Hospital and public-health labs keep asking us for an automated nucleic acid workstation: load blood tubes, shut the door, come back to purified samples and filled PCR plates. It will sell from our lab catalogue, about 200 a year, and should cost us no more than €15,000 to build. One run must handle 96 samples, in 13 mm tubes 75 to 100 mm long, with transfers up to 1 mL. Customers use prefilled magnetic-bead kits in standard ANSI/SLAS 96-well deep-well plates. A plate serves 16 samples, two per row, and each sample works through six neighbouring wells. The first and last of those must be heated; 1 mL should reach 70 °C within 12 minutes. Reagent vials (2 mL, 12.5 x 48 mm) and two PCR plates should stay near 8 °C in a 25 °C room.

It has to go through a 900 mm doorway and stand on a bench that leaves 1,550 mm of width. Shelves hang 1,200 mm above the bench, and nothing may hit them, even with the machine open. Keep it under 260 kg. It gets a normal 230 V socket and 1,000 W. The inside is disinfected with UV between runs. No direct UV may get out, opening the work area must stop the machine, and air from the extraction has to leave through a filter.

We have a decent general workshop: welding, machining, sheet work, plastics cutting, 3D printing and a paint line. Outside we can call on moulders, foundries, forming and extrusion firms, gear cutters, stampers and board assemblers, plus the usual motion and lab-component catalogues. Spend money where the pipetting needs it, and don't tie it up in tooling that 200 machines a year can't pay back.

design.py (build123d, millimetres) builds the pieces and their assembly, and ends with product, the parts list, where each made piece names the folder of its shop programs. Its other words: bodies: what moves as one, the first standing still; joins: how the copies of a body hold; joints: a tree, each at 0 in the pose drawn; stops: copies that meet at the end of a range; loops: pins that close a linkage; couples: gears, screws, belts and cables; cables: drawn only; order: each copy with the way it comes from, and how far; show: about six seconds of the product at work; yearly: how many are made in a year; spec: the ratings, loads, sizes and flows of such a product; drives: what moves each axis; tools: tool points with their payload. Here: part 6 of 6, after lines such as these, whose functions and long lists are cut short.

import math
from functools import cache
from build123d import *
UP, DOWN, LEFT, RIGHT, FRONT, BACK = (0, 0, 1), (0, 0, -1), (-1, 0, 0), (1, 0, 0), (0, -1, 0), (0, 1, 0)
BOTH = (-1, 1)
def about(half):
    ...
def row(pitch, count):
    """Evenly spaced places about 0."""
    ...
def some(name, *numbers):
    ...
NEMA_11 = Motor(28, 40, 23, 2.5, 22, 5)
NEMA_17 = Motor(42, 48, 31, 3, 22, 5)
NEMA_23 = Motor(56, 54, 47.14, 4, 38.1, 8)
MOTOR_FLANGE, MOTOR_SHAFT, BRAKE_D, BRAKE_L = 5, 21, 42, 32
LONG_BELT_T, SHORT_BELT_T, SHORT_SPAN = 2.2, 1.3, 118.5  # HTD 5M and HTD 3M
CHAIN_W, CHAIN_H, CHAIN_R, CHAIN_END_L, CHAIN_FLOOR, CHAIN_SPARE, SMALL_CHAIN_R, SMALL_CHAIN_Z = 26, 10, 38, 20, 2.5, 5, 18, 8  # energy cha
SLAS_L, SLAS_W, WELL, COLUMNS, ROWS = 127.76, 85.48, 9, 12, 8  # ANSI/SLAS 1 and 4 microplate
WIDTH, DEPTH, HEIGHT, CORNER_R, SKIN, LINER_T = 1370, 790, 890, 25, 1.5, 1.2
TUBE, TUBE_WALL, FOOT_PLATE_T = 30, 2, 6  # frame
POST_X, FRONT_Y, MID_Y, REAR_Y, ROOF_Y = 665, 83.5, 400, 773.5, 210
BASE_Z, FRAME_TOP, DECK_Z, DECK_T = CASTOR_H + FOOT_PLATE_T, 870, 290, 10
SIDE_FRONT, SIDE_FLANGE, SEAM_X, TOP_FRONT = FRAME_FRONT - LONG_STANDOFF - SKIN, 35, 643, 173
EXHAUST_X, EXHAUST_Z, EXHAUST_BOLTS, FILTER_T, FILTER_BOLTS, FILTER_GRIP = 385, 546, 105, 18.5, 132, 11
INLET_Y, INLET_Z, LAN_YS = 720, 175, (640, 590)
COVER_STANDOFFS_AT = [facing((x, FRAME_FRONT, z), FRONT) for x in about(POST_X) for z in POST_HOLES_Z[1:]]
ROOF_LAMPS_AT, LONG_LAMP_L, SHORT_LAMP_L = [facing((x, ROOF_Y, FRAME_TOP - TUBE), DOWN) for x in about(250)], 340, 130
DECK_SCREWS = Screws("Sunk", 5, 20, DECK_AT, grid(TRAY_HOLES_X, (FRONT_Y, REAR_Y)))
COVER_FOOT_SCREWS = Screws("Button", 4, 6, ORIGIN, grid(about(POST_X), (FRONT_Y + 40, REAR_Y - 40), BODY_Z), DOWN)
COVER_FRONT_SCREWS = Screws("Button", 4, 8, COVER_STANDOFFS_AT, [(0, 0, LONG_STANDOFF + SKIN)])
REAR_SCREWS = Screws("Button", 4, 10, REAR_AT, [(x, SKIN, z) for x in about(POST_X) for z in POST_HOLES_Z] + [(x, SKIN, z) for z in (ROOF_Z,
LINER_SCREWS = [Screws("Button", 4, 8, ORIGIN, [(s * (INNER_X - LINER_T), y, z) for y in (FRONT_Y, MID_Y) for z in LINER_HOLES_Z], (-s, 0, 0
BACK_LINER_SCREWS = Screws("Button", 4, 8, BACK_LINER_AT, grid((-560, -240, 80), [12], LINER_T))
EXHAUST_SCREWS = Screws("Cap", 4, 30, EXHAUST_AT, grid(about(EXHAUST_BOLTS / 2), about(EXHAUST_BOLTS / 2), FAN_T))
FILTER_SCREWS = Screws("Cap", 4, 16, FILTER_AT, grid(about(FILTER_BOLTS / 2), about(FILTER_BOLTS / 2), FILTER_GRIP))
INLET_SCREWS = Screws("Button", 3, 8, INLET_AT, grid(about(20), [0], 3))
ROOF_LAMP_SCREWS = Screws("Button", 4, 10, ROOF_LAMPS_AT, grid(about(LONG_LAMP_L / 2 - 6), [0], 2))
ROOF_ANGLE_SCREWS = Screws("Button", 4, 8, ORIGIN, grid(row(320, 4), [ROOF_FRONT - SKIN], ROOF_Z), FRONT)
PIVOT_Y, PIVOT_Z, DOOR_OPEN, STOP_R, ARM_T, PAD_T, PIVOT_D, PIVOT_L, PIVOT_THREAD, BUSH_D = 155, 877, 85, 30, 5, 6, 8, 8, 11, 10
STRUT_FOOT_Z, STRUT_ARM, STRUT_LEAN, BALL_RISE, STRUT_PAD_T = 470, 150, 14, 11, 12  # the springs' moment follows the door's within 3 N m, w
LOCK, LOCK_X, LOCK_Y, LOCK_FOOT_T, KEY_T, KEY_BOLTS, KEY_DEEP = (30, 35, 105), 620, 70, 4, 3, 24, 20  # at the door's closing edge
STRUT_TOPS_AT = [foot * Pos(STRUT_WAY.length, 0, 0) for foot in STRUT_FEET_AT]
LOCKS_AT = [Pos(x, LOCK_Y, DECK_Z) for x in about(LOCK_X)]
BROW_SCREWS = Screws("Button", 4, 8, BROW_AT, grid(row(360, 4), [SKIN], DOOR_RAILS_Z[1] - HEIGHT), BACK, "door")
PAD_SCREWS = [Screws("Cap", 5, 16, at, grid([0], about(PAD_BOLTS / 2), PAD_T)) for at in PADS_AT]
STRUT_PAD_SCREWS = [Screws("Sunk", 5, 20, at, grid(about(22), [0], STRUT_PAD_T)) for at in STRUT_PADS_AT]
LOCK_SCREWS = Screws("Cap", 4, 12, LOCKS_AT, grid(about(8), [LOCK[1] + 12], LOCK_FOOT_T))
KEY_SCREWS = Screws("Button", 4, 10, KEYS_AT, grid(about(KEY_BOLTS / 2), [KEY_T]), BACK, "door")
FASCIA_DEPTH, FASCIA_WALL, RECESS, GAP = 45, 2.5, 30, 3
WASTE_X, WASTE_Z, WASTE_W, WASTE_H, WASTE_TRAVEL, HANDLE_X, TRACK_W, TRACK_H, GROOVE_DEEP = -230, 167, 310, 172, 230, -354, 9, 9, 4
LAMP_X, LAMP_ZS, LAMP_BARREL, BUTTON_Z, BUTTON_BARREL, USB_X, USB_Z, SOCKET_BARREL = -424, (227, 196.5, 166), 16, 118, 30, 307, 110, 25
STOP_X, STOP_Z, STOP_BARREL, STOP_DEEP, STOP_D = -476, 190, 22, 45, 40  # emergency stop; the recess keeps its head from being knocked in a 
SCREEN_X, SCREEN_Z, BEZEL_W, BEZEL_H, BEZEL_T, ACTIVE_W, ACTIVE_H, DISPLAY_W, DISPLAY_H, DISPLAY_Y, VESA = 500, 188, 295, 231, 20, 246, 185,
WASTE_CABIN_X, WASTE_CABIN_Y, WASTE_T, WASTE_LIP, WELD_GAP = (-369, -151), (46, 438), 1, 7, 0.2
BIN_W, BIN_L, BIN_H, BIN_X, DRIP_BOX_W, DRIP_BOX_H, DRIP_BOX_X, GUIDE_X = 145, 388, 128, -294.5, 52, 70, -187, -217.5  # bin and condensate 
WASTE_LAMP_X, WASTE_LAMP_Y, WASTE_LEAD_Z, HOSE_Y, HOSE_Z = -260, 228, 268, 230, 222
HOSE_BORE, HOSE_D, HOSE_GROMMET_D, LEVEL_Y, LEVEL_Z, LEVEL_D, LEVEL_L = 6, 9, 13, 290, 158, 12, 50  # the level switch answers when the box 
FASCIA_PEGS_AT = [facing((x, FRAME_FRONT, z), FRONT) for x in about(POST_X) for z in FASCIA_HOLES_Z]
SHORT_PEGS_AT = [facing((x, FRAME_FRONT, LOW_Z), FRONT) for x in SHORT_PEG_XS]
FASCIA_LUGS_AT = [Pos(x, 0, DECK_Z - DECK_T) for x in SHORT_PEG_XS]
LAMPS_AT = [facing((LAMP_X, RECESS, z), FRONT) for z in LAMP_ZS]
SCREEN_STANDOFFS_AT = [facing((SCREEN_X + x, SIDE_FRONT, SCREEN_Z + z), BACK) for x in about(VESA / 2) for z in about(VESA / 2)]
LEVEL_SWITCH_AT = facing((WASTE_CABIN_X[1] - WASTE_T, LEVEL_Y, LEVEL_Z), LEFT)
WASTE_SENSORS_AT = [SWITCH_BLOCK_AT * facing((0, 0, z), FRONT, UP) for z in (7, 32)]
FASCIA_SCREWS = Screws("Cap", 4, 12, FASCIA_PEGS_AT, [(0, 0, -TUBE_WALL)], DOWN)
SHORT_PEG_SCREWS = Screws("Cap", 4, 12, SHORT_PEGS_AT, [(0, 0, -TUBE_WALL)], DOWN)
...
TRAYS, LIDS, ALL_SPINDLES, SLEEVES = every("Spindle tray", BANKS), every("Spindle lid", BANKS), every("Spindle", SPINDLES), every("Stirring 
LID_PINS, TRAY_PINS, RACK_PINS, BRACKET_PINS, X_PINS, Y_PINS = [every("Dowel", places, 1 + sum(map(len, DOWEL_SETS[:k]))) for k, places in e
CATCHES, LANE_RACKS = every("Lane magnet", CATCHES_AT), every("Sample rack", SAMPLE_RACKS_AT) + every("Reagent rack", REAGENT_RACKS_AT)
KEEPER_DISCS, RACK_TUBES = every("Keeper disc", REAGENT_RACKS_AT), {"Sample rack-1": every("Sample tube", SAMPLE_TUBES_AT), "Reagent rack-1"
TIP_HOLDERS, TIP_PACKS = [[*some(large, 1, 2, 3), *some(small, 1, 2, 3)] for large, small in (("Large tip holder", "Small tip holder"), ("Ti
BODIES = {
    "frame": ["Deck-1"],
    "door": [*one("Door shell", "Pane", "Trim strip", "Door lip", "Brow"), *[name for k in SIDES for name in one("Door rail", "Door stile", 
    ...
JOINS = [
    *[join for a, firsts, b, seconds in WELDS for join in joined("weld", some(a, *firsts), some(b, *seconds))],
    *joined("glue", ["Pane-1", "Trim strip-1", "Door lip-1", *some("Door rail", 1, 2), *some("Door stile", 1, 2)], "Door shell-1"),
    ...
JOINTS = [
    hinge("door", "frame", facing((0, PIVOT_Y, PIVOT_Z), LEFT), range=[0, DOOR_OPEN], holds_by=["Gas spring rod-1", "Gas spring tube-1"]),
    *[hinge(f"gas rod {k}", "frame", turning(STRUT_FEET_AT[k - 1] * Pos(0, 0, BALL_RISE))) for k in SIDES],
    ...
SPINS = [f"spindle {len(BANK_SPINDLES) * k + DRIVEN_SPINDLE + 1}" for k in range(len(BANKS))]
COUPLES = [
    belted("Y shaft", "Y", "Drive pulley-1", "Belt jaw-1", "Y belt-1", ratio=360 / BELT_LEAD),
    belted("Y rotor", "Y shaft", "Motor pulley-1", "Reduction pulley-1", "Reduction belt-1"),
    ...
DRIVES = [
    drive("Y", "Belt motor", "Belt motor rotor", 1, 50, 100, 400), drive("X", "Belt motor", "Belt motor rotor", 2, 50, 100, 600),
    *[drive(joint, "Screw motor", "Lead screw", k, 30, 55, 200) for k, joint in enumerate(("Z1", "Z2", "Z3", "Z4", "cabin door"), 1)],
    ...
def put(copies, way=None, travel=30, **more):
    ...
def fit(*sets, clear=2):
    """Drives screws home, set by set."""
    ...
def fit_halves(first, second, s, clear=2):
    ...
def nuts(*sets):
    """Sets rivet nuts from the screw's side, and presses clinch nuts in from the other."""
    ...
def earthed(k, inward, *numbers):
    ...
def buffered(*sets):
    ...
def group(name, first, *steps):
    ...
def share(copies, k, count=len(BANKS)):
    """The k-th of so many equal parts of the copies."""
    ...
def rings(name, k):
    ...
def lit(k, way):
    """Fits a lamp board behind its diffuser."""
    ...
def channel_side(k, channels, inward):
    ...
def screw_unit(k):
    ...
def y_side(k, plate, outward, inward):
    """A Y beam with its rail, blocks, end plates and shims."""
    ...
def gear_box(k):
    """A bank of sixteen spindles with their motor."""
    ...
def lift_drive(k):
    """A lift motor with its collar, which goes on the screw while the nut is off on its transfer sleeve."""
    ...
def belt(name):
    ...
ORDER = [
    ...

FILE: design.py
    *put("Air duct-1", UP, 180), *put("Air duct-2", UP, 180), *fit(DUCT_SCREWS), *put(one("Bin", "Condensate box"), path=[[0, 0, WASTE_LIP], [0, -420, 0]]),

    *group("feed", one("Feed motor", "Feed screw", "Feed nut"), put("Feed bracket-1", LEFT, 570), fit(FEED_MOTOR_SCREWS), put("Nut bracket-1", LEFT, 60), fit(FEED_NUT_SCREWS)),
    *group("feed end", "Feed end-1", put("Feed bearing-1", RIGHT)),
    *group("carriage", "Carriage-1", put(BAR_WASHERS, UP), put(HEATERS, UP), put(HEATING_BARS, UP), fit(BAR_SCREWS), put(CORNERS, UP), fit(CORNER_SCREWS), put(some("Small chain end", 3, 4), DOWN), fit(HEAT_CHAIN_SCREWS[1])),
    *[step for k in BANK_NUMBERS for step in gear_box(k)],
    *group("spindle frame", "Sleeve holder-1", *[put(f"@gear box {k}", DOWN, 70) for k in BANK_NUMBERS], fit(TRAY_SCREWS), put(SLEEVES, DOWN)),
    *[step for k in BANK_NUMBERS for step in group(f"rod rack {k}", f"Magnet rack-{k}", put(share(RACK_PINS, k), UP), put(share(RODS, k), DOWN), put(share(MAGNETS, k), DOWN))],
    *[step for k in SIDES for step in group(f"lift bracket {k}", f"Lift bracket-{k}", put(share(BRACKET_PINS, k, 2), (UP, DOWN)[k - 1]))],
    *group("magnet frame", "Magnet holder-1", *[put(f"@rod rack {k}", DOWN) for k in BANK_NUMBERS], fit(RACK_SCREWS), put("@lift bracket 2", UP), fit(HOLDER_SCREWS)),
    *group("top bridge", "Top bridge-1", put(rings("Lift", 1), UP), put(rings("Lift", 2), UP)),
    *group("door motor", "Door motor plate-1", put(screw_unit(5), UP, 210), fit(SHUTTER_MOTOR_SCREWS)),
    *group("portal", "Portal-1", put(["Small rail-5", "Home switch-9"], LEFT), fit(SHUTTER_RAIL_SCREWS, SHUTTER_SENSOR_SCREW), put("Small block-5", UP, 60), buffered(SHUTTER_BUFFER), put("Cabin door-1", LEFT), fit(SHUTTER_SCREWS),
           put(["Carrier-5", "Short UV lamp-1"], RIGHT, 40), fit(SHUTTER_CARRIER_SCREWS, SHORT_LAMP_SCREWS[0]), put("@door motor", UP, 210), put(SHUTTER_NUT_SCREWS.names, path=[[0, 0, -50], [0, 8, 0], [80, 0, 0]]), fit(SHUTTER_PLATE_SCREWS)),
    *group("cabin frame", "Cabin frame-1", nuts(*CABIN_NUTS), fit(SILL_SCREWS)), *group("hood", "Hood-1", put("@cabin frame", FRONT), fit(*CABIN_FRAME_SCREWS), put("Hood seal-1", BACK)),
    *group("cabin front", "Cabin front-1", put("Front gasket-1", BACK), lit(2, BACK)),
    *[step for k in SIDES for step in group(f"lane stop {k}", f"Lane stop-{k}", put(share(CATCHES, k, 2), FRONT))], *group("heat sink", "Heat sink-1", put("Temperature probe-2", BACK)),
    *group("cooler", "Cold plate-1", put("Temperature probe-1", BACK), put("@lane stop 2", UP), fit(LANE_STOP_SCREWS[1]), put("Drain fitting-1", DOWN), put("Cold foam-1", DOWN), put(some("Cold block", 1, 2), DOWN, 60), put(some("Peltier cell", 1, 2), DOWN, 60),
           put("@heat sink", DOWN, 60), put(SINK_WASHERS, UP), fit(SINK_SCREWS, clear=6)),

    *group("deck", "Deck-1", put([*every("Deck bush", DECK_WAYS), *some("Long rail", 3, 4), "Home switch-8", *some("Small chain end", 1, 2)], UP), fit(CARRIAGE_RAIL_SCREWS, CARRIAGE_SENSOR_SCREW, HEAT_CHAIN_SCREWS[0]),
           put(some("Block", 6, 8), LEFT, 180), put(some("Block", 5, 7), LEFT, 90), buffered(CARRIAGE_BUFFERS),
           put("@feed", UP, 60), fit(FEED_BRACKET_SCREWS), put("@feed end", LEFT), fit(FEED_END_SCREWS), put("@carriage", UP), fit(CARRIAGE_SCREWS, NUT_BRACKET_SCREWS),
           put("Tower-1", UP), fit(TOWER_SCREWS), put([*some("Lift rail", 1, 2), *some("Home switch", 10, 11)], FRONT), fit(LIFT_RAIL_SCREWS, LIFT_SENSOR_SCREWS),
           buffered(LIFT_BUFFERS), put(some("Lift block", 1, 2), UP, 220), put("@lift bracket 1", FRONT), fit(SLEEVE_BLOCK_SCREWS), put("@spindle frame", path=[[0, 0, 10], [0, -60, 0]]), fit(SLEEVE_HOLDER_SCREWS),
           put(some("Lift block", 3, 4), UP, 70), put("@magnet frame", UP, 110), fit(MAGNET_BLOCK_SCREWS),
           *[lift_drive(k) + put(f"@lift drive {k}", DOWN, 380) for k in SIDES], fit(LIFT_MOTOR_SCREWS, *BALL_NUT_SCREWS), put("@top bridge", UP), fit(TOP_BRIDGE_SCREWS),
           put("@portal", UP, 40), fit(PORTAL_SCREWS), put("@hood", UP, 370), fit(HOOD_SCREWS), put("Back liner-1", UP), fit(BACK_LINER_SCREWS),
           put(every("Cold standoff", COLD_STANDOFFS_AT) + every("Bay post", TIP_POSTS), UP), put("@cooler", UP, 60), fit(COLD_PLATE_SCREWS), put(["Cooler fan-1", "Short UV lamp-2"], DOWN), fit(COOLER_FAN_SCREWS, SHORT_LAMP_SCREWS[1]),
           *[group(f"reader {k}", f"Barcode reader-{k}", put(some("Long standoff", 7 + 2 * k, 8 + 2 * k), DOWN)) + put(f"@reader {k}", UP) for k in SIDES], put(one("Lane plate", "Screen shield"), UP), fit(READER_SCREWS, LANE_SCREWS, SHIELD_SCREWS),
           put(["@lane stop 1"], UP), fit(LANE_STOP_SCREWS[0]), put(some("Door lock", 1, 2), UP), fit(LOCK_SCREWS)),
    *put("@deck", path=[[0, 0, 90], [0, -DEPTH, 0]]), *fit_halves(slice(0, None, 2), slice(1, None, 2), DECK_SCREWS),
    *put("Drain hose-1", in_place="threaded"), *put("Hose clip-1", in_place="opened"),

    *group("sample cover", "Sample cover-1", nuts(*SAMPLE_NUTS), put(one("Grating", "Bay lid"), UP), fit(GRATING_SCREWS, BAY_LID_SCREWS), put("Lid knob-1", UP)),
    *put("Chute-1", UP), *put("@sample cover", UP, 130), *put(one("Tip bay", "Cold cover"), UP, 130), *fit(SAMPLE_COVER_SCREWS, TIP_BAY_SCREWS, TIP_POST_SCREWS), *fit_halves(slice(3), slice(3, 4), COLD_COVER_SCREWS), *put("@cabin front", FRONT, 60),

    *y_side(1, "Drive plate-1", LEFT, RIGHT), *y_side(2, "Shaft plate-1", RIGHT, LEFT), *put(["@Y side 1"], DOWN, 60), *put(["@Y side 2"], DOWN, 20), *fit(Y_BEAM_SCREWS, clear=TUBE),
    *group("cable strip", "Cable strip-1", nuts(CHAIN_NUTS[0]), put(one("Grommet", "Chain end"), UP), fit(Y_CHAIN_SCREWS[0])), *put("@cable strip", UP), *fit(STRIP_SCREWS), *put("Home switch-7", DOWN), *fit(Y_SENSOR_SCREW, clear=40), *put(buffers(Y_BUFFERS), DOWN, 50), *fit(Y_BUFFERS, clear=40),
    *put("Cross shaft-1", RIGHT, 1250), *put("Reduction pulley-1", path=[[-44, 0, 0], [0, 0, -120], [0, -150, 0]]), *put("Drive pulley-1", LEFT), *put("Shaft spacer-1", RIGHT, 50), *put("Drive pulley-2", RIGHT), *fit(*Y_PULLEY_SCREWS),
    *group("Y motor", one("Belt motor", "Belt motor rotor"), put("Motor pulley-1", LEFT), fit(Y_MOTOR_PULLEY_SCREW)), *put("@Y motor", RIGHT, 40), *fit(Y_MOTOR_SCREWS, clear=70), *belt("Reduction belt-1"),
    *put(some("Hanger", 1, 2), DOWN), *fit(HANGER_SCREWS, clear=40),

    *group("X motor", "Motor bridge-1", put(one("Belt motor", "Belt motor rotor", k=2), BACK), fit(X_MOTOR_SCREWS), put("Motor pulley-2", FRONT), fit(X_MOTOR_PULLEY_SCREW)),
    *channel_side(1, (1, 3), RIGHT), *channel_side(2, (2, 4), LEFT),
    *group("motor deck", "Motor deck-1", put(some("Lead bush", *CHANNELS), UP), *[put(screw_unit(k), UP, 210) for k in CHANNELS], fit(Z_MOTOR_SCREWS)),
    *group("drip motor", "Motor lug-1", put(one("Drip motor", "Drip screw", "Drip nut"), LEFT, 60), fit(DRIP_MOTOR_SCREWS)),
    *group("shelf", "Shelf-1", put("Camera-1", UP), fit(CAMERA_SCREWS), put(["Drip rail-1", "Home switch-5"], DOWN), fit(DRIP_RAIL_SCREWS, DRIP_SENSOR_SCREW), put("Small block-6", RIGHT, 50), buffered(DRIP_BUFFER),
           put("@drip motor", DOWN), fit(LUG_SCREWS), put("Drip tray-1", RIGHT, 60), fit(DRIP_TRAY_SCREWS, DRIP_NUT_SCREWS)),
    *group("chain arm", "Chain arm-1", nuts(CHAIN_NUTS[3]), put("Chain end-4", UP), fit(X_CHAIN_SCREWS[1])), *group("chain tray", "Chain tray-1", nuts(CHAIN_NUTS[2], CHAIN_TRAY_NUTS), put("Chain end-3", UP), fit(X_CHAIN_SCREWS[0])),
    *group("back plate", "Back plate-1", put("Home switch-6", BACK), put("@chain arm", BACK), fit(X_SENSOR_SCREW, CHAIN_ARM_SCREWS)),
    *group("head cover", "Head cover-1", put("Lamp strip-1", FRONT), lit(1, BACK)),
    *group("jack shaft", "Jack shaft-1", put(rings("Shaft", 4), BACK)),  # pressed on to a pulley's length from the end, with the shaft on the anvil
    *group("X stop", "X stop-1", put("Bumper-1", LEFT, 15)),
    *group("gantry", "X beam-1", put("@jack shaft", BACK, 70), put(rings("Shaft", 3), FRONT),  # the first by its outer ring, the second by both, with the anvil under shaft and beam
           put(X_PINS, FRONT), put("Wide rail-1", FRONT), put("Balance bar-1", BACK), fit(X_RAIL_SCREWS, BALANCE_SCREWS),
           put("@chain tray", BACK), fit(CHAIN_TRAY_SCREWS), put("Wide block-2", LEFT, 170), put("Wide block-1", LEFT, 80),
           put("@X stop", FRONT), fit(X_STOP_SCREWS), buffered(*X_BUFFERS), put("Drive pulley-3", FRONT), put("Reduction pulley-2", BACK), fit(*X_PULLEY_SCREWS),
           put("@X motor", BACK), belt("Reduction belt-2"), fit(BRIDGE_SCREWS), put(one("Idler", "Idler sleeve", k=3), FRONT), fit(X_IDLER_SCREW), put("Idler washer-1", BACK), put("Idler nut-1", BACK),
           put("End plate-1", LEFT), put("End plate-2", RIGHT), fit(*END_SCREWS),
           put("@back plate", FRONT, 90), fit(X_BLOCK_SCREWS), put("Belt anvil-1", UP, 80), fit(X_CLAMP_SCREWS), belt("X belt-1"), put("Belt jaw-3", path=[[0, 0, 3], [150, 0, 0], [0, -40, 0]]), fit(X_JAW_SCREWS),
           put("@channel side 1", LEFT, 60), put("@channel side 2", RIGHT, 60), fit(CHANNEL_PLATE_SCREWS), put("@motor deck", UP, 210), fit(*Z_NUT_SCREWS, MOTOR_DECK_SCREWS), put(some("Tip", *CHANNELS), DOWN),
           put("@shelf", LEFT, 150), fit(SHELF_SCREWS), put(HEAD_STANDOFFS, FRONT), put("Axis board-1", FRONT), fit(BOARD_SCREWS[0]), put("@head cover", FRONT, 130), fit(COVER_TOP_SCREWS, COVER_SIDE_SCREWS)),
    *put("@gantry", FRONT, DEPTH), *fit(HANG_SCREWS), *belt("Y belt-1"), *belt("Y belt-2"), *put("Belt jaw-1", LEFT), *put("Belt jaw-2", RIGHT), *fit(Y_JAW_SCREWS),
    *group("chain shelf", "Chain shelf-1", nuts(CHAIN_NUTS[1]), put("Chain end-2", UP), fit(Y_CHAIN_SCREWS[1])), *put("@chain shelf", RIGHT), *fit(CHAIN_SHELF_SCREWS),

    *put("Left liner-1", path=[[4, 0, 0], [0, -DEPTH, 0]]), *put("Right liner-1", path=[[-4, 0, 0], [0, -DEPTH, 0]]), *fit(*LINER_SCREWS),
    *put(some("Long UV lamp", 1, 2), DOWN), *fit(ROOF_LAMP_SCREWS),
    *put(some("Pivot pad", 1, 2), UP), *put("Strut pad-1", RIGHT, 20), *put("Strut pad-2", LEFT, 20), *fit(*PAD_SCREWS, *STRUT_PAD_SCREWS),

    *group("screen", "Display-1", put("Bezel-1", FRONT), put(every("Long standoff", SCREEN_STANDOFFS_AT, 5), BACK), put("Screen plate-1", BACK), put("Grommet-2", FRONT, 10), fit(SCREEN_SCREWS)), *put("@screen", FRONT), *fit(SCREEN_PLATE_SCREWS),
    *group("waste door", "Waste door-1", put("Waste handle-1", FRONT), fit(HANDLE_SCREWS)),
    *group("fascia", "Fascia-1", put([*every("Fascia peg", FASCIA_PEGS_AT), *every("Short peg", SHORT_PEGS_AT), *every("Fascia lug", FASCIA_LUGS_AT), "Track-1"], BACK, 50), *[put(copy, path=[[0, 0, 5], [0, 50, 0]]) for copy in ("@waste door", "Track-2")],
           put(["Power lamp-1", *some("Status lamp", 1, 2)], FRONT), put(one("Power button", "Button ring"), FRONT, 40), put(one("Stop button", "Stop head"), FRONT, 60), put(one("USB socket", "USB ports"), FRONT), put([*every("Lamp nut", LAMPS_AT), *some("Button nut", 1, 2)], BACK, 40), put("Stop nut-1", BACK, 60)),
    *put("@fascia", FRONT, 100), *fit_halves(slice(2), slice(2, 4), FASCIA_SCREWS, TUBE),
    *put(SHORT_PEG_SCREWS.names, BACK, 130), *fit(FASCIA_LUG_SCREWS),

    *[step for k, (rack, keeper) in enumerate(zip(LANE_RACKS, KEEPERS.names + KEEPER_DISCS), 1)
      for step in group(f"rack {k}", rack, put(keeper, BACK, 10), put(RACK_TUBES[rack], UP, 70) if rack in RACK_TUBES else []) + put(f"@rack {k}", FRONT, 420)],
    *put(DEEP_PLATES, UP, 110), *put(TIP_HOLDERS, UP), *put(TIP_PACKS, UP, 110), *put(some("PCR holder", 1, 2), UP, 80), *put(some("PCR plate", 1, 2), UP, 60),

    *group("left cover", "Left cover-1", nuts(INLET_NUTS), earthed(1, RIGHT, 3), put(["Mains inlet-1", *some("Network socket", 1, 2)], LEFT, 40), fit(INLET_SCREWS), put(some("Socket nut", 1, 2), RIGHT)),
    *put(every("Long standoff", COVER_STANDOFFS_AT), FRONT), *put("@left cover", LEFT, 60), *put("Right cover-1", RIGHT, 60), *fit(COVER_FOOT_SCREWS, COVER_FRONT_SCREWS),

    *group("door skin", "Door shell-1", put(one("Pane", "Door lip"), BACK), put("Trim strip-1", FRONT)),
    *group("door", "Door rail-1", put(some("Door stile", 1, 2), UP), put("Door rail-2", UP), put("Door arm-1", LEFT), put("Door arm-2", RIGHT), put("Pivot bush-1", LEFT), put("Pivot bush-2", RIGHT),
           nuts(BROW_NUTS, KEY_NUTS), put("@door skin", FRONT), put("Brow-1", BACK, 180), fit(BROW_SCREWS), put(some("Lock key", 1, 2), BACK), fit(KEY_SCREWS)),
    *put("@door", FRONT, 300), *put(some("Shoulder screw", 1, 2), RIGHT, 25), *put(some("Shoulder screw", 3, 4), LEFT, 25),
    *[step for k, s in zip(SIDES, BOTH) for step in put([*one("Gas spring rod", "Gas spring tube", k=k), *some("Ball stud", k, k + 2), *["Lock tube-1"] * (k == 1)], path=[[-12 * s, 0, 0], [0, -155, 0], [-600 * s, 0, 0], [0, 250, 0]])],
    *group("roof", "Top cover-1", put("Roof angle-1", DOWN)), *put("@roof", UP, 80),
    *[step for name, at in zip(ROOF_ANGLE_SCREWS.names, ROOF_ANGLE_SCREWS.places) for step in put(name, path=[[0, -25, 0], [-at.position.X, 0, 0], [0, 0, -70], [0, DEPTH, 0]])],  # the key reaches them through the open door
    *group("rear panel", "Rear panel-1", nuts(*EXHAUST_NUTS), earthed(2, FRONT, 4), put("Exhaust fan-1", FRONT), fit(EXHAUST_SCREWS)), *put("@rear panel", BACK, 40), *fit(REAR_SCREWS),
    *put("Exhaust filter-1", BACK), *fit(FILTER_SCREWS, clear=10),
]


def cable(d, *way, finish="black rubber", radius=None):
    """A cable along points, bent at each to four diameters, or to the radius that it or the point's fourth number gives; a body's name stands before the points that it carries."""
    body, corners, through = "frame", [], []
    for item in way:
        body, corners = (item, corners) if isinstance(item, str) else (body, [*corners, (body, Vector(*item[:3]), (*item, radius or 4 * d)[3])])
    legs = [(b[1] - a[1]).normalized() for a, b in zip(corners, corners[1:])]
    for (body, corner, r), before, after in zip(corners, legs[:1] + legs, legs + legs[-1:]):
        reach = r * math.tan(math.radians(before.get_angle(after)) / 2)
        for place, heading in ((corner - before * reach, before), (corner + after * reach, after)):
            if not through or (place - Vector(through[-1][1])).length > 0.5:
                through.append([body, [round(v, 2) for v in place], [round(v, 3) for v in heading]])
    return {"d": d, "finish": finish, "through": through}


def over(z, start, *more):
    """Up from a terminal to the height z, and on at that height."""
    return [start, (*start[:2], z), *[(*p[:2], z) for p in more]]


def hop(d, z, start, end, **more):
    return cable(d, *over(z, start, end), end, **more)


def terminal(place, size, x):
    return tuple((place * Pos(x, size[1] / 2 - 6, size[2] / 2)).position)


def pad(place, x, y, rise=0):
    return tuple((place * Pos(x, y, BOARD_T + rise)).position)


def power(name, along=0):
    """A socket of the power board; along shifts to one end of it."""
    return pad(POWER_BOARD_AT, POWER_SOCKETS[name][0] + along, POWER_SOCKETS[name][1])


def relay(name, along=0):
    return pad(RELAY_BOARD_AT, RELAY_SOCKETS[name][0] + along, RELAY_SOCKETS[name][1])


def axis(board, name, along=0, rise=0):
    return pad(AXIS_BOARDS_AT[board - 1], AXIS_SOCKETS[name][0] + along, AXIS_SOCKETS[name][1], rise)


def off_head_board(name, u, v, along=0):
    """Out of a socket in the head, to the lane at u and v."""
    start = axis(1, name, along)
    return [start, *in_head((u, v, start[2]))]


def in_head(*points):
    return [(*(HEAD_AT * Pos(*p[:3])).position, *p[3:]) for p in points]


def up_through(way, start, level, top, dx=0, dy=0, by=()):
    """From a terminal on the floor, under the deck by some points, and up through one of its cable ways."""
    x, y = DECK_WAYS[way][0] + dx, DECK_WAYS[way][1] + dy
    return [*over(level, start, *by, (x, y)), (x, y, top)]


def to_roof(start, level, x, top, dx, dy):
    """Up behind the back liner, the X chain and the cross shaft."""
    return [*up_through("gantry", start, level, 500, dx, dy, [(-150, 480)] * (start[1] < 480)), (x, RISER_Y, 620), (x, RISER_Y, top)]


def y_loop(x):
    """Round the Y chain's bend."""
    turn = Y_CHAIN_Y + CHAIN_SPARE + CHAIN_R
    return [(x, turn, ROOF_RUN_Z, CHAIN_R), (x, turn, SHELF_RUN_Z, CHAIN_R), "gantry"]


def to_beam(start, level, across, y, dx, dy):
    """Along the strip and back into the Y chain; out of it, back over the shelf, and down to a lane on the beam."""
    x, r = Y_CHAIN_X + across, U_TURN_R - across
    beside, (fixed, moving) = x + 2 * r, [end.position.Y - CHAIN_END_L - 2 - r for end in Y_CHAIN_ENDS_AT]
    return [*to_roof(start, level, beside, ROOF_RUN_Z, dx, dy), (beside, fixed, ROOF_RUN_Z, r), (x, fixed, ROOF_RUN_Z, r), *y_loop(x),
            (x, moving, SHELF_RUN_Z, r), (beside, moving, SHELF_RUN_Z, r), (beside, y, SHELF_RUN_Z), (beside, y, BEAM_RUN_Z)]


def x_loop(y):
    """Round the X chain's bend."""
    turn = X_CHAIN_X - CHAIN_SPARE - CHAIN_R
    return [(turn, y, TRAY_RUN_Z, CHAIN_R), (turn, y, TRAY_RUN_Z + 2 * CHAIN_R, CHAIN_R), "head"]


def to_head(start, level, across, lane, dx, dy):
    """Through the Y chain, along the beam and back into the X chain; out of it, and over the arm through the head's notch."""
    on_beam, y, x, top = BEAM_Y + 11.5 + lane, X_CHAIN_Y + lane, X_CHAIN_ENDS_AT[0].position.X, TRAY_RUN_Z + 2 * CHAIN_R
    return [*to_beam(start, level, across, on_beam, dx, dy), (x + 15, on_beam, BEAM_RUN_Z), (x + 70, y, BEAM_RUN_Z), (x + 110, y, BEAM_RUN_Z, 25), (x + 110, y, TRAY_RUN_Z, 25), *x_loop(y),
            *in_head((50 + 2 * lane, y - HEAD_AT.position.Y, top, 16 + lane), (lane / 2 - 6, 37 - lane, top - 2))]

def heat_loop(k, lane=0):
    """Round the bend of one of the carriage's chains, which lie on their sides."""
    fixed, moving, z, r = HEAT_FIXED_AT[k].position, HEAT_MOVING_AT[k].position, DECK_Z + SMALL_CHAIN_Z, SMALL_CHAIN_R + lane
    turn, outer, inner = fixed.X + CHAIN_SPARE + r, fixed.Y + BOTH[k] * lane, moving.Y - BOTH[k] * lane
    return [(fixed.X, outer, z), (turn, outer, z, r), (turn, inner, z, r), "carriage", (moving.X, inner, z)]


def chains():
    (y_fixed, y_moving), (x_fixed, x_moving), look = [p.position for p in Y_CHAIN_ENDS_AT], [p.position for p in X_CHAIN_ENDS_AT], {"finish": "black plastic"}
    sides = about((CHAIN_W - CHAIN_H) / 2)
    return [*[cable(CHAIN_H, (Y_CHAIN_X + v, y_fixed.Y, ROOF_RUN_Z), *y_loop(Y_CHAIN_X + v), (Y_CHAIN_X + v, y_moving.Y, SHELF_RUN_Z), **look) for v in sides],
            *[cable(CHAIN_H, "gantry", (x_fixed.X, X_CHAIN_Y + v, TRAY_RUN_Z), *x_loop(X_CHAIN_Y + v), (x_moving.X, X_CHAIN_Y + v, TRAY_RUN_Z + 2 * CHAIN_R), **look) for v in sides],
            *[cable(CHAIN_H, *heat_loop(k), **look) for k in range(len(BANK_XS))]]


def channel_cables(k):
    """The motor's cable, the home switch's, and the two flat cables that loop down to the pipettor."""
    side, v = (-1, 1)[k % 2 == 0], row(CHANNEL_PITCH, 4)[k - 1]
    u, switch, z = Z_LEADS_AT[k - 1].position - HEAD_AT.position
    between = [(-16, v, HOME_RUN_Z), (12, switch + 2.5, HOME_RUN_Z)] * (side > 0)
    leads = [cable(2.5, "head", *off_head_board(f"motor {k + 1}", MOTOR_LANE, v), *in_head((MOTOR_LANE, v, MOTOR_RUN_Z), (side * Z_SCREW_X - NEMA_11.side / 2, v, MOTOR_RUN_Z))),
             cable(2.5, "head", *off_head_board(f"home {k + 1}", HOME_LANE, v), *in_head((HOME_LANE, v, HOME_RUN_Z), *between, (u, switch, HOME_RUN_Z), (u, switch, z)))]
    for w in about(1):
        lane, loop = 34 + w, [(-side * across, v + w, z) for across, z in ((6, FLAT_RUN_Z), (6, 729), (40, 729), (40, 625), (24, 625))]
        leads += [cable(1, "head", *off_head_board(f"pipettor {k}", FLAT_LANE - k, lane, w), *in_head((FLAT_LANE - k, lane, FLAT_RUN_Z), (-side * 6, lane + 4, FLAT_RUN_Z), *loop),
                        f"channel {k}", *in_head((-side * 24, v + w, 715), (-side * PIPETTOR_X, v + w, 715)), finish="white plastic")]
    return leads


def spin_cable(k):
    (x, y), lane = BANKS[k], FIELD_X + math.copysign(14 - 3 * (k % 3), BANKS[k][0])
    z, gap, beside = LID_Z + LID_T + 2, FIELD_Y + y + 40, FIELD_Y + y + SPIN_Y + (NEMA_17.side + LEAD_EXIT[1]) / 2
    return cable(2.5, *up_through("cabin", axis(3, f"motor {k + 1}"), 200 + 3 * k, 330, 3 * k - 8, 6), (535, 750, 372), (lane, 750, 372), (lane, 750, z - SLEEVE_TRAVEL / 2),
                 "sleeve frame", (lane, 750, z), (lane, gap, z), (FIELD_X + x, gap, z), (FIELD_X + x, beside, z, 7.5), (FIELD_X + x, beside, LID_Z + LID_T + NEMA_17.length - LEAD_EXIT[2]))


def heater_cables(k):
    """One column's loom is five flat cables, 5.5 high at most, that stand side by side in the chain. Two have four power cores each: a doubled plus, and a lysis and an elution return for each plate.
    Three carry the twelve thermistors' thirteen cores. From the splice in its window, plus runs behind the strips and the returns before them."""
    side, top, (x, y) = BOTH[k], CARRIAGE_AT.position.Z + CARRIAGE_T + HEAT_GAP + HEATER_T / 2, DECK_WAYS[f"heaters {k + 1}"]
    splice, leads = (CARRIAGE_X + side * HEAT_WINDOW_X - 6, FIELD_Y + side * HEAT_CHAIN_Y, top), []
    for lane, (d, socket, along) in zip(row(1.2, 5), ((1, "thermistors", -6), (1, "thermistors", 0), (1, "thermistors", 6), (1.2, "heaters", -6), (1.2, "heaters", 6))):
        (_, outer, z), *bend, (_, inner, _) = heat_loop(k, lane)
        leads += [cable(d, *over(222 + 8 * k + lane, power(f"{socket} {k + 1}", along), (x - 8, y + side * lane)), (x - 8, y + side * lane, DECK_Z + 12), (x + 22, y + side * (4 + lane), DECK_Z + 12), (x + 50, outer, z), *bend,
                        (splice[0], inner, z), splice, finish="white plastic", radius=10)]
    xs = [CARRIAGE_X + BANK_XS[k] + row(WELL, COLUMNS)[c] for c in HEATED_COLUMNS]
    for bank_y in [FIELD_Y + y for y in BANK_YS]:
        for way, off, strips, finish in ((1, 5, xs, "red plastic"), (-1, 5, xs[::2], "black plastic"), (-1, 6.5, xs[1::2], "blue plastic")):
            end, run, lane = bank_y + way * BAR_L / 2, bank_y + way * (BAR_L / 2 + off), splice[0] + way * (off - 4)
            leads += [cable(1, "carriage", splice, (lane, run, top), (strips[0], run, top), (strips[0], end, top), finish=finish)]
            leads += [cable(1, "carriage", (a, end, top), (a, run, top), (b, run, top), (b, end, top), finish=finish) for a, b in zip(strips, strips[1:])]
    return leads


ROUND_WASTE = [(-150, 460), (-400, 460)]  # behind the waste cabin
BEAM_RUN_Z, LAMP_RUN_Z, FIXED_R = BEAM_Z + BEAM_H + 2.5, FRAME_TOP - TUBE - 6.5, 16  # the last: bends of the chains' cables where they lie still
MOTOR_LANE, HOME_LANE, FLAT_LANE, MOTOR_RUN_Z, HOME_RUN_Z, FLAT_RUN_Z = -127, -86, -70, 765, 754, 746  # in the head
MOTOR_SUPPLY, HEAT_SUPPLY, LOW_SUPPLY = [[terminal(place, size, x) for x in row(18, 5)] for place, size in ((SUPPLIES_AT[0], SUPPLY_24), (SUPPLIES_AT[1], SUPPLY_24), (SUPPLY_12_AT, SUPPLY_12))]
PORTS = [terminal(COMPUTER_AT, COMPUTER, x) for x in row(20, 9)]
DRIVE_IN, DRIVE_OUT, DRIVE_BRAKE, DRIVE_STEP = [[terminal(place, DRIVE, x) for place in DRIVES_AT] for x in row(30, 4)]
INLET_X, LAN_X = 30 - WIDTH / 2, 26 - WIDTH / 2

# Electrics. Mains, 100 to 240 V 10 A: inlet with filter, switch and fuse > the three supplies; earth to its own stud in the floor.
#   From a second stud, straps earth the left cover and the rear panel; the frame is earthed through the floor's screws.
# Motor rail, 24 V 14.6 A: supply 1 > relay board > two relays in series > a fuse for each of four stepper drives (3 A each) and three axis boards (1 to 1.5 A a motor).
#   The power button feeds the stop button's two contacts. Each of these feeds one door lock's contact, and that one relay's coil, so that either button or the door cuts all drives and the UV lamps; the lift brakes then fall in.
#   The board's controller reads both buttons, doors and both contacts, precharges the rail, and closes it again only on a start from the screen. The door is locked while the machine runs or the lamps burn.
#   Each of the waste door's two switches feeds the coil of one of two relays in series before the four UV lamps (1 A), and pauses a run. The controller reads both switches and both contacts:
#   if the switches disagree, or a contact stays shut, it lights the lamps no more, and drops the motor rail that feeds them.
# Logic rail, 24 V 3 A: supply 1 > relay board, ahead of the relays, with a fuse for each axis board > controllers, home switches and pipettors, which stay awake while a door is open.
# Heat rail, 24 V 14.6 A: supply 2 > power board > a lysis and an elution switch for each plate (1 A each; the two heat in turn), two Peltier cells in series (3.3 A), two fans and the fascia lamps, all behind fuses.
#   It reads the 24 heaters' thermistors, and the probes in cold plate and heat sink; it stops heating when a door opens, and cooling when the sink passes 70 deg C.
# 12 V 12.5 A: supply 3 > computer (display, camera, two barcode readers, USB, two networks, CAN).
# Drive 1: X motor and encoder, through the Y chain. Drive 2: Y motor and encoder. Drives 3 and 4: sleeve and magnet lift, with their encoders and brakes.
#   Each has a lead to axis board 2 with step, direction, enable and alarm. The alarm contact is shut while the drive is well, so that a trip, a following error or a broken lead stops all axes.
# Axis board 1, in the head, through both chains: four Z motors, four pipettors, drip motor, six home switches and the head's lamp board.
# Axis board 2: the four drives, feed motor, cabin door motor, five home switches, the condensate's level switch (a full box stops the cooler) and the cabin's lamp board. Axis board 3: six spin motors.
# CAN: computer > axis board 3 > axis board 2 > relay board > power board > both chains > axis board 1 > pipettors.
CABLES = [
    cable(7, (INLET_X, INLET_Y, 180), (-610, INLET_Y, 180), *over(180, MOTOR_SUPPLY[0])[::-1]), hop(7, 165, MOTOR_SUPPLY[1], HEAT_SUPPLY[0]), hop(7, 165, HEAT_SUPPLY[1], LOW_SUPPLY[0]),
    cable(3, (INLET_X, INLET_Y, 160), (-630, INLET_Y, 160), *over(160, point(EARTH_TAGS_AT[0], 4))[::-1], finish="green plastic"),
    cable(3, *over(128, point(EARTH_TAGS_AT[1], 4), (-600, 700)), point(EARTH_TAGS_AT[2], 0, 4, -40), point(EARTH_TAGS_AT[2], 0, 4), finish="green plastic"),
    cable(3, *over(135, point(EARTH_TAGS_AT[1], -4)), point(EARTH_TAGS_AT[3], 4, 0, -20), point(EARTH_TAGS_AT[3], 4), finish="green plastic"),
    cable(6, *over(197, MOTOR_SUPPLY[4], (-120, 460), relay("motor rail")), relay("motor rail")), hop(6, 180, HEAT_SUPPLY[4], power("heat rail")), hop(5, 200, LOW_SUPPLY[4], PORTS[0]),
    *[hop(5, 160 + 6 * k, relay(f"drive {k + 1}"), DRIVE_IN[k]) for k in range(4)], *[hop(4, 160, axis(2, "drives", along), DRIVE_STEP[k]) for k, along in enumerate(row(4, 4))],
    *[hop(5, 184, relay(f"axis {k}"), axis(k, "24 V")) for k in (2, 3)],
    hop(3, 165, PORTS[1], axis(3, "CAN in")), hop(3, 150, axis(3, "CAN out"), axis(2, "CAN in")), hop(3, 165, axis(2, "CAN out"), relay("CAN in")), hop(3, 150, relay("CAN out"), power("CAN in")),
    cable(6, *over(SCREEN_Z, PORTS[5], (SCREEN_X, SIDE_FRONT))), cable(4, *over(175, PORTS[2], (280, 260), (280, 150)), (280, 112, USB_Z + 6), (USB_X, 85, USB_Z + 3), (USB_X, 24, USB_Z + 3)),
    *[cable(5, *over(222 + 6 * k, PORTS[7 + k], (-200, 470)), (-600, y, INLET_Z), (LAN_X, y, INLET_Z), finish="blue plastic") for k, y in enumerate(LAN_YS)],
    *[cable(3, *over(z, power("fascia lamps", 2 * k - 2), (LAMP_X, 470), (LAMP_X, RECESS + 22))) for k, z in enumerate(LAMP_ZS)],
    cable(4, *over(158, relay("power button"), ROUND_WASTE[0], (LAMP_X, 460)), (LAMP_X, 300, BUTTON_Z), (LAMP_X, RECESS + 28, BUTTON_Z)),
    cable(4, *over(STOP_Z, relay("stop button"), ROUND_WASTE[0], (STOP_X, 460)), (STOP_X, RECESS + STOP_DEEP, STOP_Z)),

    cable(5, *up_through("gantry", DRIVE_OUT[1], 206, 560, 7, -6), (-490, 758, 640), (-490, 758, 698), (NEMA_23.length - Y_PLATE_X, 758, 698)),
    cable(5, *to_beam(DRIVE_OUT[0], 212, -7.5, BEAM_Y + 3, 0, -8), (150, BEAM_Y + 3, BEAM_RUN_Z), (200, X_CHAIN_Y, BEAM_RUN_Z), (250, X_CHAIN_Y, TRAY_RUN_Z - 2), (350, X_CHAIN_Y, TRAY_RUN_Z - 2), (390, 760, X_BELT_Z),
          (X_PULLEY_X - SHORT_SPAN - NEMA_23.side / 2, 760, X_BELT_Z), radius=FIXED_R),
    cable(5, *to_head(relay("axis 1"), 218, -2, 5, -7, -5), axis(1, "24 V", 24, 4), axis(1, "24 V", rise=4), radius=FIXED_R),
    cable(3, *to_head(power("CAN out"), 200, 7, -4, 0, 0), axis(1, "CAN in", 20, 4), axis(1, "CAN in", rise=4), radius=FIXED_R),
    cable(4, *to_head(PORTS[3], 236, 3, 0, -8, 3), *in_head((-114, 30, 774), (-114, -34, 774), (-114, -34, SHELF_Z + SHELF_T + 40)), radius=FIXED_R), *chains(),
    cable(2.5, *to_roof(axis(2, "home 1"), 242, -484, LAMP_RUN_Z, -3, 9), (-484, 728, LAMP_RUN_Z), (-490, 705, Y_BEAM_Z - 4), (18 - Y_RAIL_X, 705, Y_BEAM_Z - 4)),
    cable(3, *to_roof(relay("UV lamps", -3), 226, -448, FRAME_TOP - 1.5, 3, 9), (-448, 280, FRAME_TOP - 1.5), (-448, 240, LAMP_RUN_Z), (-448, ROOF_Y, LAMP_RUN_Z), (14 - 250 - LONG_LAMP_L / 2, ROOF_Y, LAMP_RUN_Z)),
    cable(3, *[(s * (264 - LONG_LAMP_L / 2), ROOF_Y, LAMP_RUN_Z) for s in BOTH]),
    *[cable(4, *up_through(f"door lock {k}", relay(f"door lock {k}"), 236, 320, by=ROUND_WASTE * (k == 1)), point(LOCKS_AT[k - 1], 0, LOCK[1], 30)) for k in SIDES],
    *[cable(2.5, *over(168 + 4 * k, relay(f"waste switch {k + 1}"), (-150, 450), (at.position.X - 17, 450), (at.position.X - 17, 400)), point(at, 11, 17, -250), point(at, 11, 17, 4), point(at, 11, 4, 4)) for k, at in enumerate(WASTE_SENSORS_AT)],
    cable(3, *over(LEVEL_Z, axis(2, "home 6"), (200, LEVEL_Y)), point(LEVEL_SWITCH_AT, 0, 0, 5 - LEVEL_L)),

    *[lead for k in CHANNELS for lead in channel_cables(k)],
    cable(2.5, "head", *off_head_board("motor 1", MOTOR_LANE, 4), *in_head((-120, 4, 510), (-120, 4, DRIP_Z), (-120, DRIP_Y - NEMA_11.side / 2, DRIP_Z))),
    cable(2.5, "head", *off_head_board("home 1", HOME_LANE, 4), *in_head((HOME_LANE, 4, 550), (-111, 4, 510), (-111, 4, 464), (-111, -24, 464), (-70, -24, 466.5), (-57, -24, 466.5))),
    cable(2.5, "head", *off_head_board("home 6", -104, 18), *in_head((-104, 18, X_SENSOR_Z), (-104, 65.5, X_SENSOR_Z), (X_SENSOR_X + 5, 65.5, X_SENSOR_Z))),
    cable(2.5, "head", *off_head_board("lamps", -106, 0), pad(LAMP_BOARDS_AT[0], LAMP_SOCKET[0], 22, 5), pad(LAMP_BOARDS_AT[0], *LAMP_SOCKET, 5)),

    cable(4, *over(200, axis(2, "motor 1"), (616, FIELD_Y)), (616, FIELD_Y, DECK_Z + FEED_Z - NEMA_17.side / 2)),
    *[cable(d, *over(z, start[2], (290, FIELD_Y + LIFT_Y), (FIELD_X - LIFT_X - r, FIELD_Y + LIFT_Y))) for d, z, start, r in ((5, 238, DRIVE_OUT, NEMA_23.side / 2), (3, 208, DRIVE_BRAKE, BRAKE_D / 2))],
    *[cable(d, *over(z, start[3], (FIELD_X + LIFT_X, 725), (FIELD_X + LIFT_X, FIELD_Y + LIFT_Y + r))) for d, z, start, r in ((5, 238, DRIVE_OUT, NEMA_23.side / 2), (3, 208, DRIVE_BRAKE, BRAKE_D / 2))],
    *[spin_cable(k) for k in range(len(BANKS))], *[lead for k in range(len(BANK_XS)) for lead in heater_cables(k)],
    cable(2.5, *up_through("carriage", axis(2, "home 2"), 230, DECK_Z + 11), (-24, 552, DECK_Z + 11), (-60, CARRIAGE_SENSOR_AT.position.Y, DECK_Z + 2), (CARRIAGE_SENSOR_AT.position.X + 18, CARRIAGE_SENSOR_AT.position.Y, DECK_Z + 2)),
    cable(3, *up_through("portal", axis(2, "motor 2"), 200, 618, -5, 0), (183, 570, 618), (183, FIELD_Y + SHUTTER_SCREW_Y + NEMA_11.side / 2, 618)),
    cable(2.5, *up_through("portal", axis(2, "home 3"), 206, 606, 0, 5), (215, 464, 606), (174, 464, 606), (174, 464, DECK_Z + 288)),
    cable(3, *up_through("portal", axis(2, "lamps"), 212, 632, 5, 0), (220, 330, 632), pad(LAMP_BOARDS_AT[1], LAMP_SOCKET[0], 60, 5), pad(LAMP_BOARDS_AT[1], *LAMP_SOCKET, 5)),
    cable(3, *up_through("portal", relay("UV lamps"), 224, 415, 0, -5), (215, 490, 415), (199, 465, 415), (199, 441, 415)),
    *[cable(2.5, *up_through("cabin", axis(2, f"home {4 + k}"), 182 + 4 * k, 330, 4 * k - 4, -6), (540, 738, 360), (345, 738, z - 25), (345, 705, z - 25), (318, 705, z - 25), (318, 705, z - 5)) for k, z in enumerate(LIFT_SENSOR_ZS)],
    cable(3, *up_through("cabin", power("fans", 2), 176, 420, 7, -4), (490, 778, 500), (EXHAUST_X + 60, 778, 500)),

    *[cable(3, pad(POWER_BOARD_AT, POWER_SOCKETS["cooler"][0] + x / 16, -47, 4), *over(196, pad(POWER_BOARD_AT, POWER_SOCKETS["cooler"][0] + x / 16, -64, 4), (COOLER_X + x, DRAIN[1])), (COOLER_X + x, DRAIN[1], SINK_AT.position.Z + 2), point(SINK_AT, x, PELTIER / 2, 2), finish=finish) for x, finish in zip(about(PELTIER), ("red plastic", "black plastic"))],
    cable(2, *[point(SINK_AT, x, 14, 2) for x in about(PELTIER / 2)], finish="red plastic"),
    cable(2.5, *up_through("cold bay", power("cooler sensors", -2), 188, PROBES.places[0].position.Z, by=[(470, 240)]), (545, 251, PROBES.places[0].position.Z), point(PROBES.places[0], 20, 0, 11), point(PROBES.places[0], 0, 0, 6)),
    cable(2, *over(182, power("cooler sensors", 2), point(PROBES.places[1], 0, 0, 15)), point(PROBES.places[1], 0, 0, 15), point(PROBES.places[1], 0, 0, 6)),
    cable(2.5, *over(204, power("fans", -2), (415, 250), (415, PCR_Y)), point(COOLER_FAN_AT, 70, 0, 10), point(COOLER_FAN_AT, 40, 0, 10)),
    cable(3, *over(240, relay("UV lamps", 3), (WASTE_LAMP_X, 510)), (WASTE_LAMP_X, 470, WASTE_LEAD_Z), (WASTE_LAMP_X, WASTE_LAMP_Y + SHORT_LAMP_L / 2 - 14, WASTE_LEAD_Z)),
    *[cable(4, *up_through(way, PORTS[4 + 2 * k], 244, 315, by=ROUND_WASTE * (k == 0)), point(READERS_AT[k], 0, READER[1] / 2, 25)) for k, way in enumerate(("samples", "tips"))],
]

ALL_Z, ALL_PLUNGERS = [f"Z{k}" for k in CHANNELS], [f"plunger {k}" for k in CHANNELS]
UNDER_SLEEVES, OFF_FLOOR = FIELD_X - CARRIAGE_X + 2.5 * WELL, 2
SHOW = [
    {"light": True, "seconds": 0.2},
    {"move": {"Y": TUBE_Y - HEAD_AT.position.Y, "X": SAMPLE_RACKS_AT[0].position.X - HEAD_AT.position.X, "drip tray": -DRIP_TRAVEL}, "seconds": 0.7},
    {"move": {**dict.fromkeys(ALL_Z, -110), **dict.fromkeys(ALL_PLUNGERS, PLUNGER_TRAVEL)}, "seconds": 0.5}, {"move": dict.fromkeys(ALL_Z, 0), "seconds": 0.3},
    {"move": {"X": HEATERS_AT[0].position.X - HEAD_AT.position.X, "Y": -202.5}, "seconds": 0.6},
    {"move": {**dict.fromkeys(ALL_Z, -95), **dict.fromkeys(ALL_PLUNGERS, 0)}, "seconds": 0.5}, {"move": dict.fromkeys(ALL_Z, 0), "seconds": 0.3},
    {"move": {"carriage": UNDER_SLEEVES, "Y": -437, "drip tray": 0}, "seconds": 0.7},
    {"move": {"cabin door": -SHUTTER_TRAVEL, "X": 800}, "seconds": 0.6}, {"move": {"X": 0}, "seconds": 0.6},
    {"move": {"Y": 0, **dict.fromkeys(("sleeve lift", "magnet lift"), OFF_FLOOR - SLEEVE_REACH)}, "seconds": 0.6},
    {"move": {**dict.fromkeys(SPINS, 360), "magnet lift": OFF_FLOOR - SLEEVE_REACH - MAGNET_DIP}, "seconds": 0.5},
    {"move": {"door": DOOR_OPEN, "waste door": WASTE_TRAVEL}, "seconds": 1},
]

product = {
    "name": "Nucleic acid workstation", "yearly": 200, "pieces": PIECES,
    "bodies": {name: copies + screws_on(name) for name, copies in BODIES.items()},
    "joins": JOINS, "joints": JOINTS, "couples": COUPLES, "drives": DRIVES,
    "loops": [{"between": [f"gas tube {k}", "door"], "at": point(STRUT_TOPS_AT[k - 1], z=BALL_RISE), "axis": list(RIGHT)} for k in SIDES],
    "stops": [*[{"joint": "door", "at": angle, "between": ["Door arm-1", "Shoulder screw-2"]} for angle in (0, DOOR_OPEN)], *[{"joint": "waste door", "at": x, "between": ["Waste door-1", "Track-1"]} for x in (0, WASTE_TRAVEL)]],
    "tools": [*[{"on": f"Pipettor-{k}", "at": point(PIPETTORS_AT[k - 1]), "payload_kg": 0.002} for k in CHANNELS], {"on": "Carriage-1", "at": point(CARRIAGE_AT, z=CARRIAGE_T), "payload_kg": 1.2}],
    "cables": CABLES, "order": ORDER, "show": SHOW,
    "spec": {"size": [WIDTH, 810, HEIGHT], "grams": 220000, "volts": 230, "watts": 1000, "hot": dict.fromkeys(HEATERS, 120),
             "flows": [{"of": "water", "bar": 0.015, "in": point(DRAIN_AT, z=-7), "out": [DRIP_BOX_X, HOSE_Y, HOSE_END_Z + 2], "bore": 3.5}]},  # the cooler's condensate runs off by its own head
}
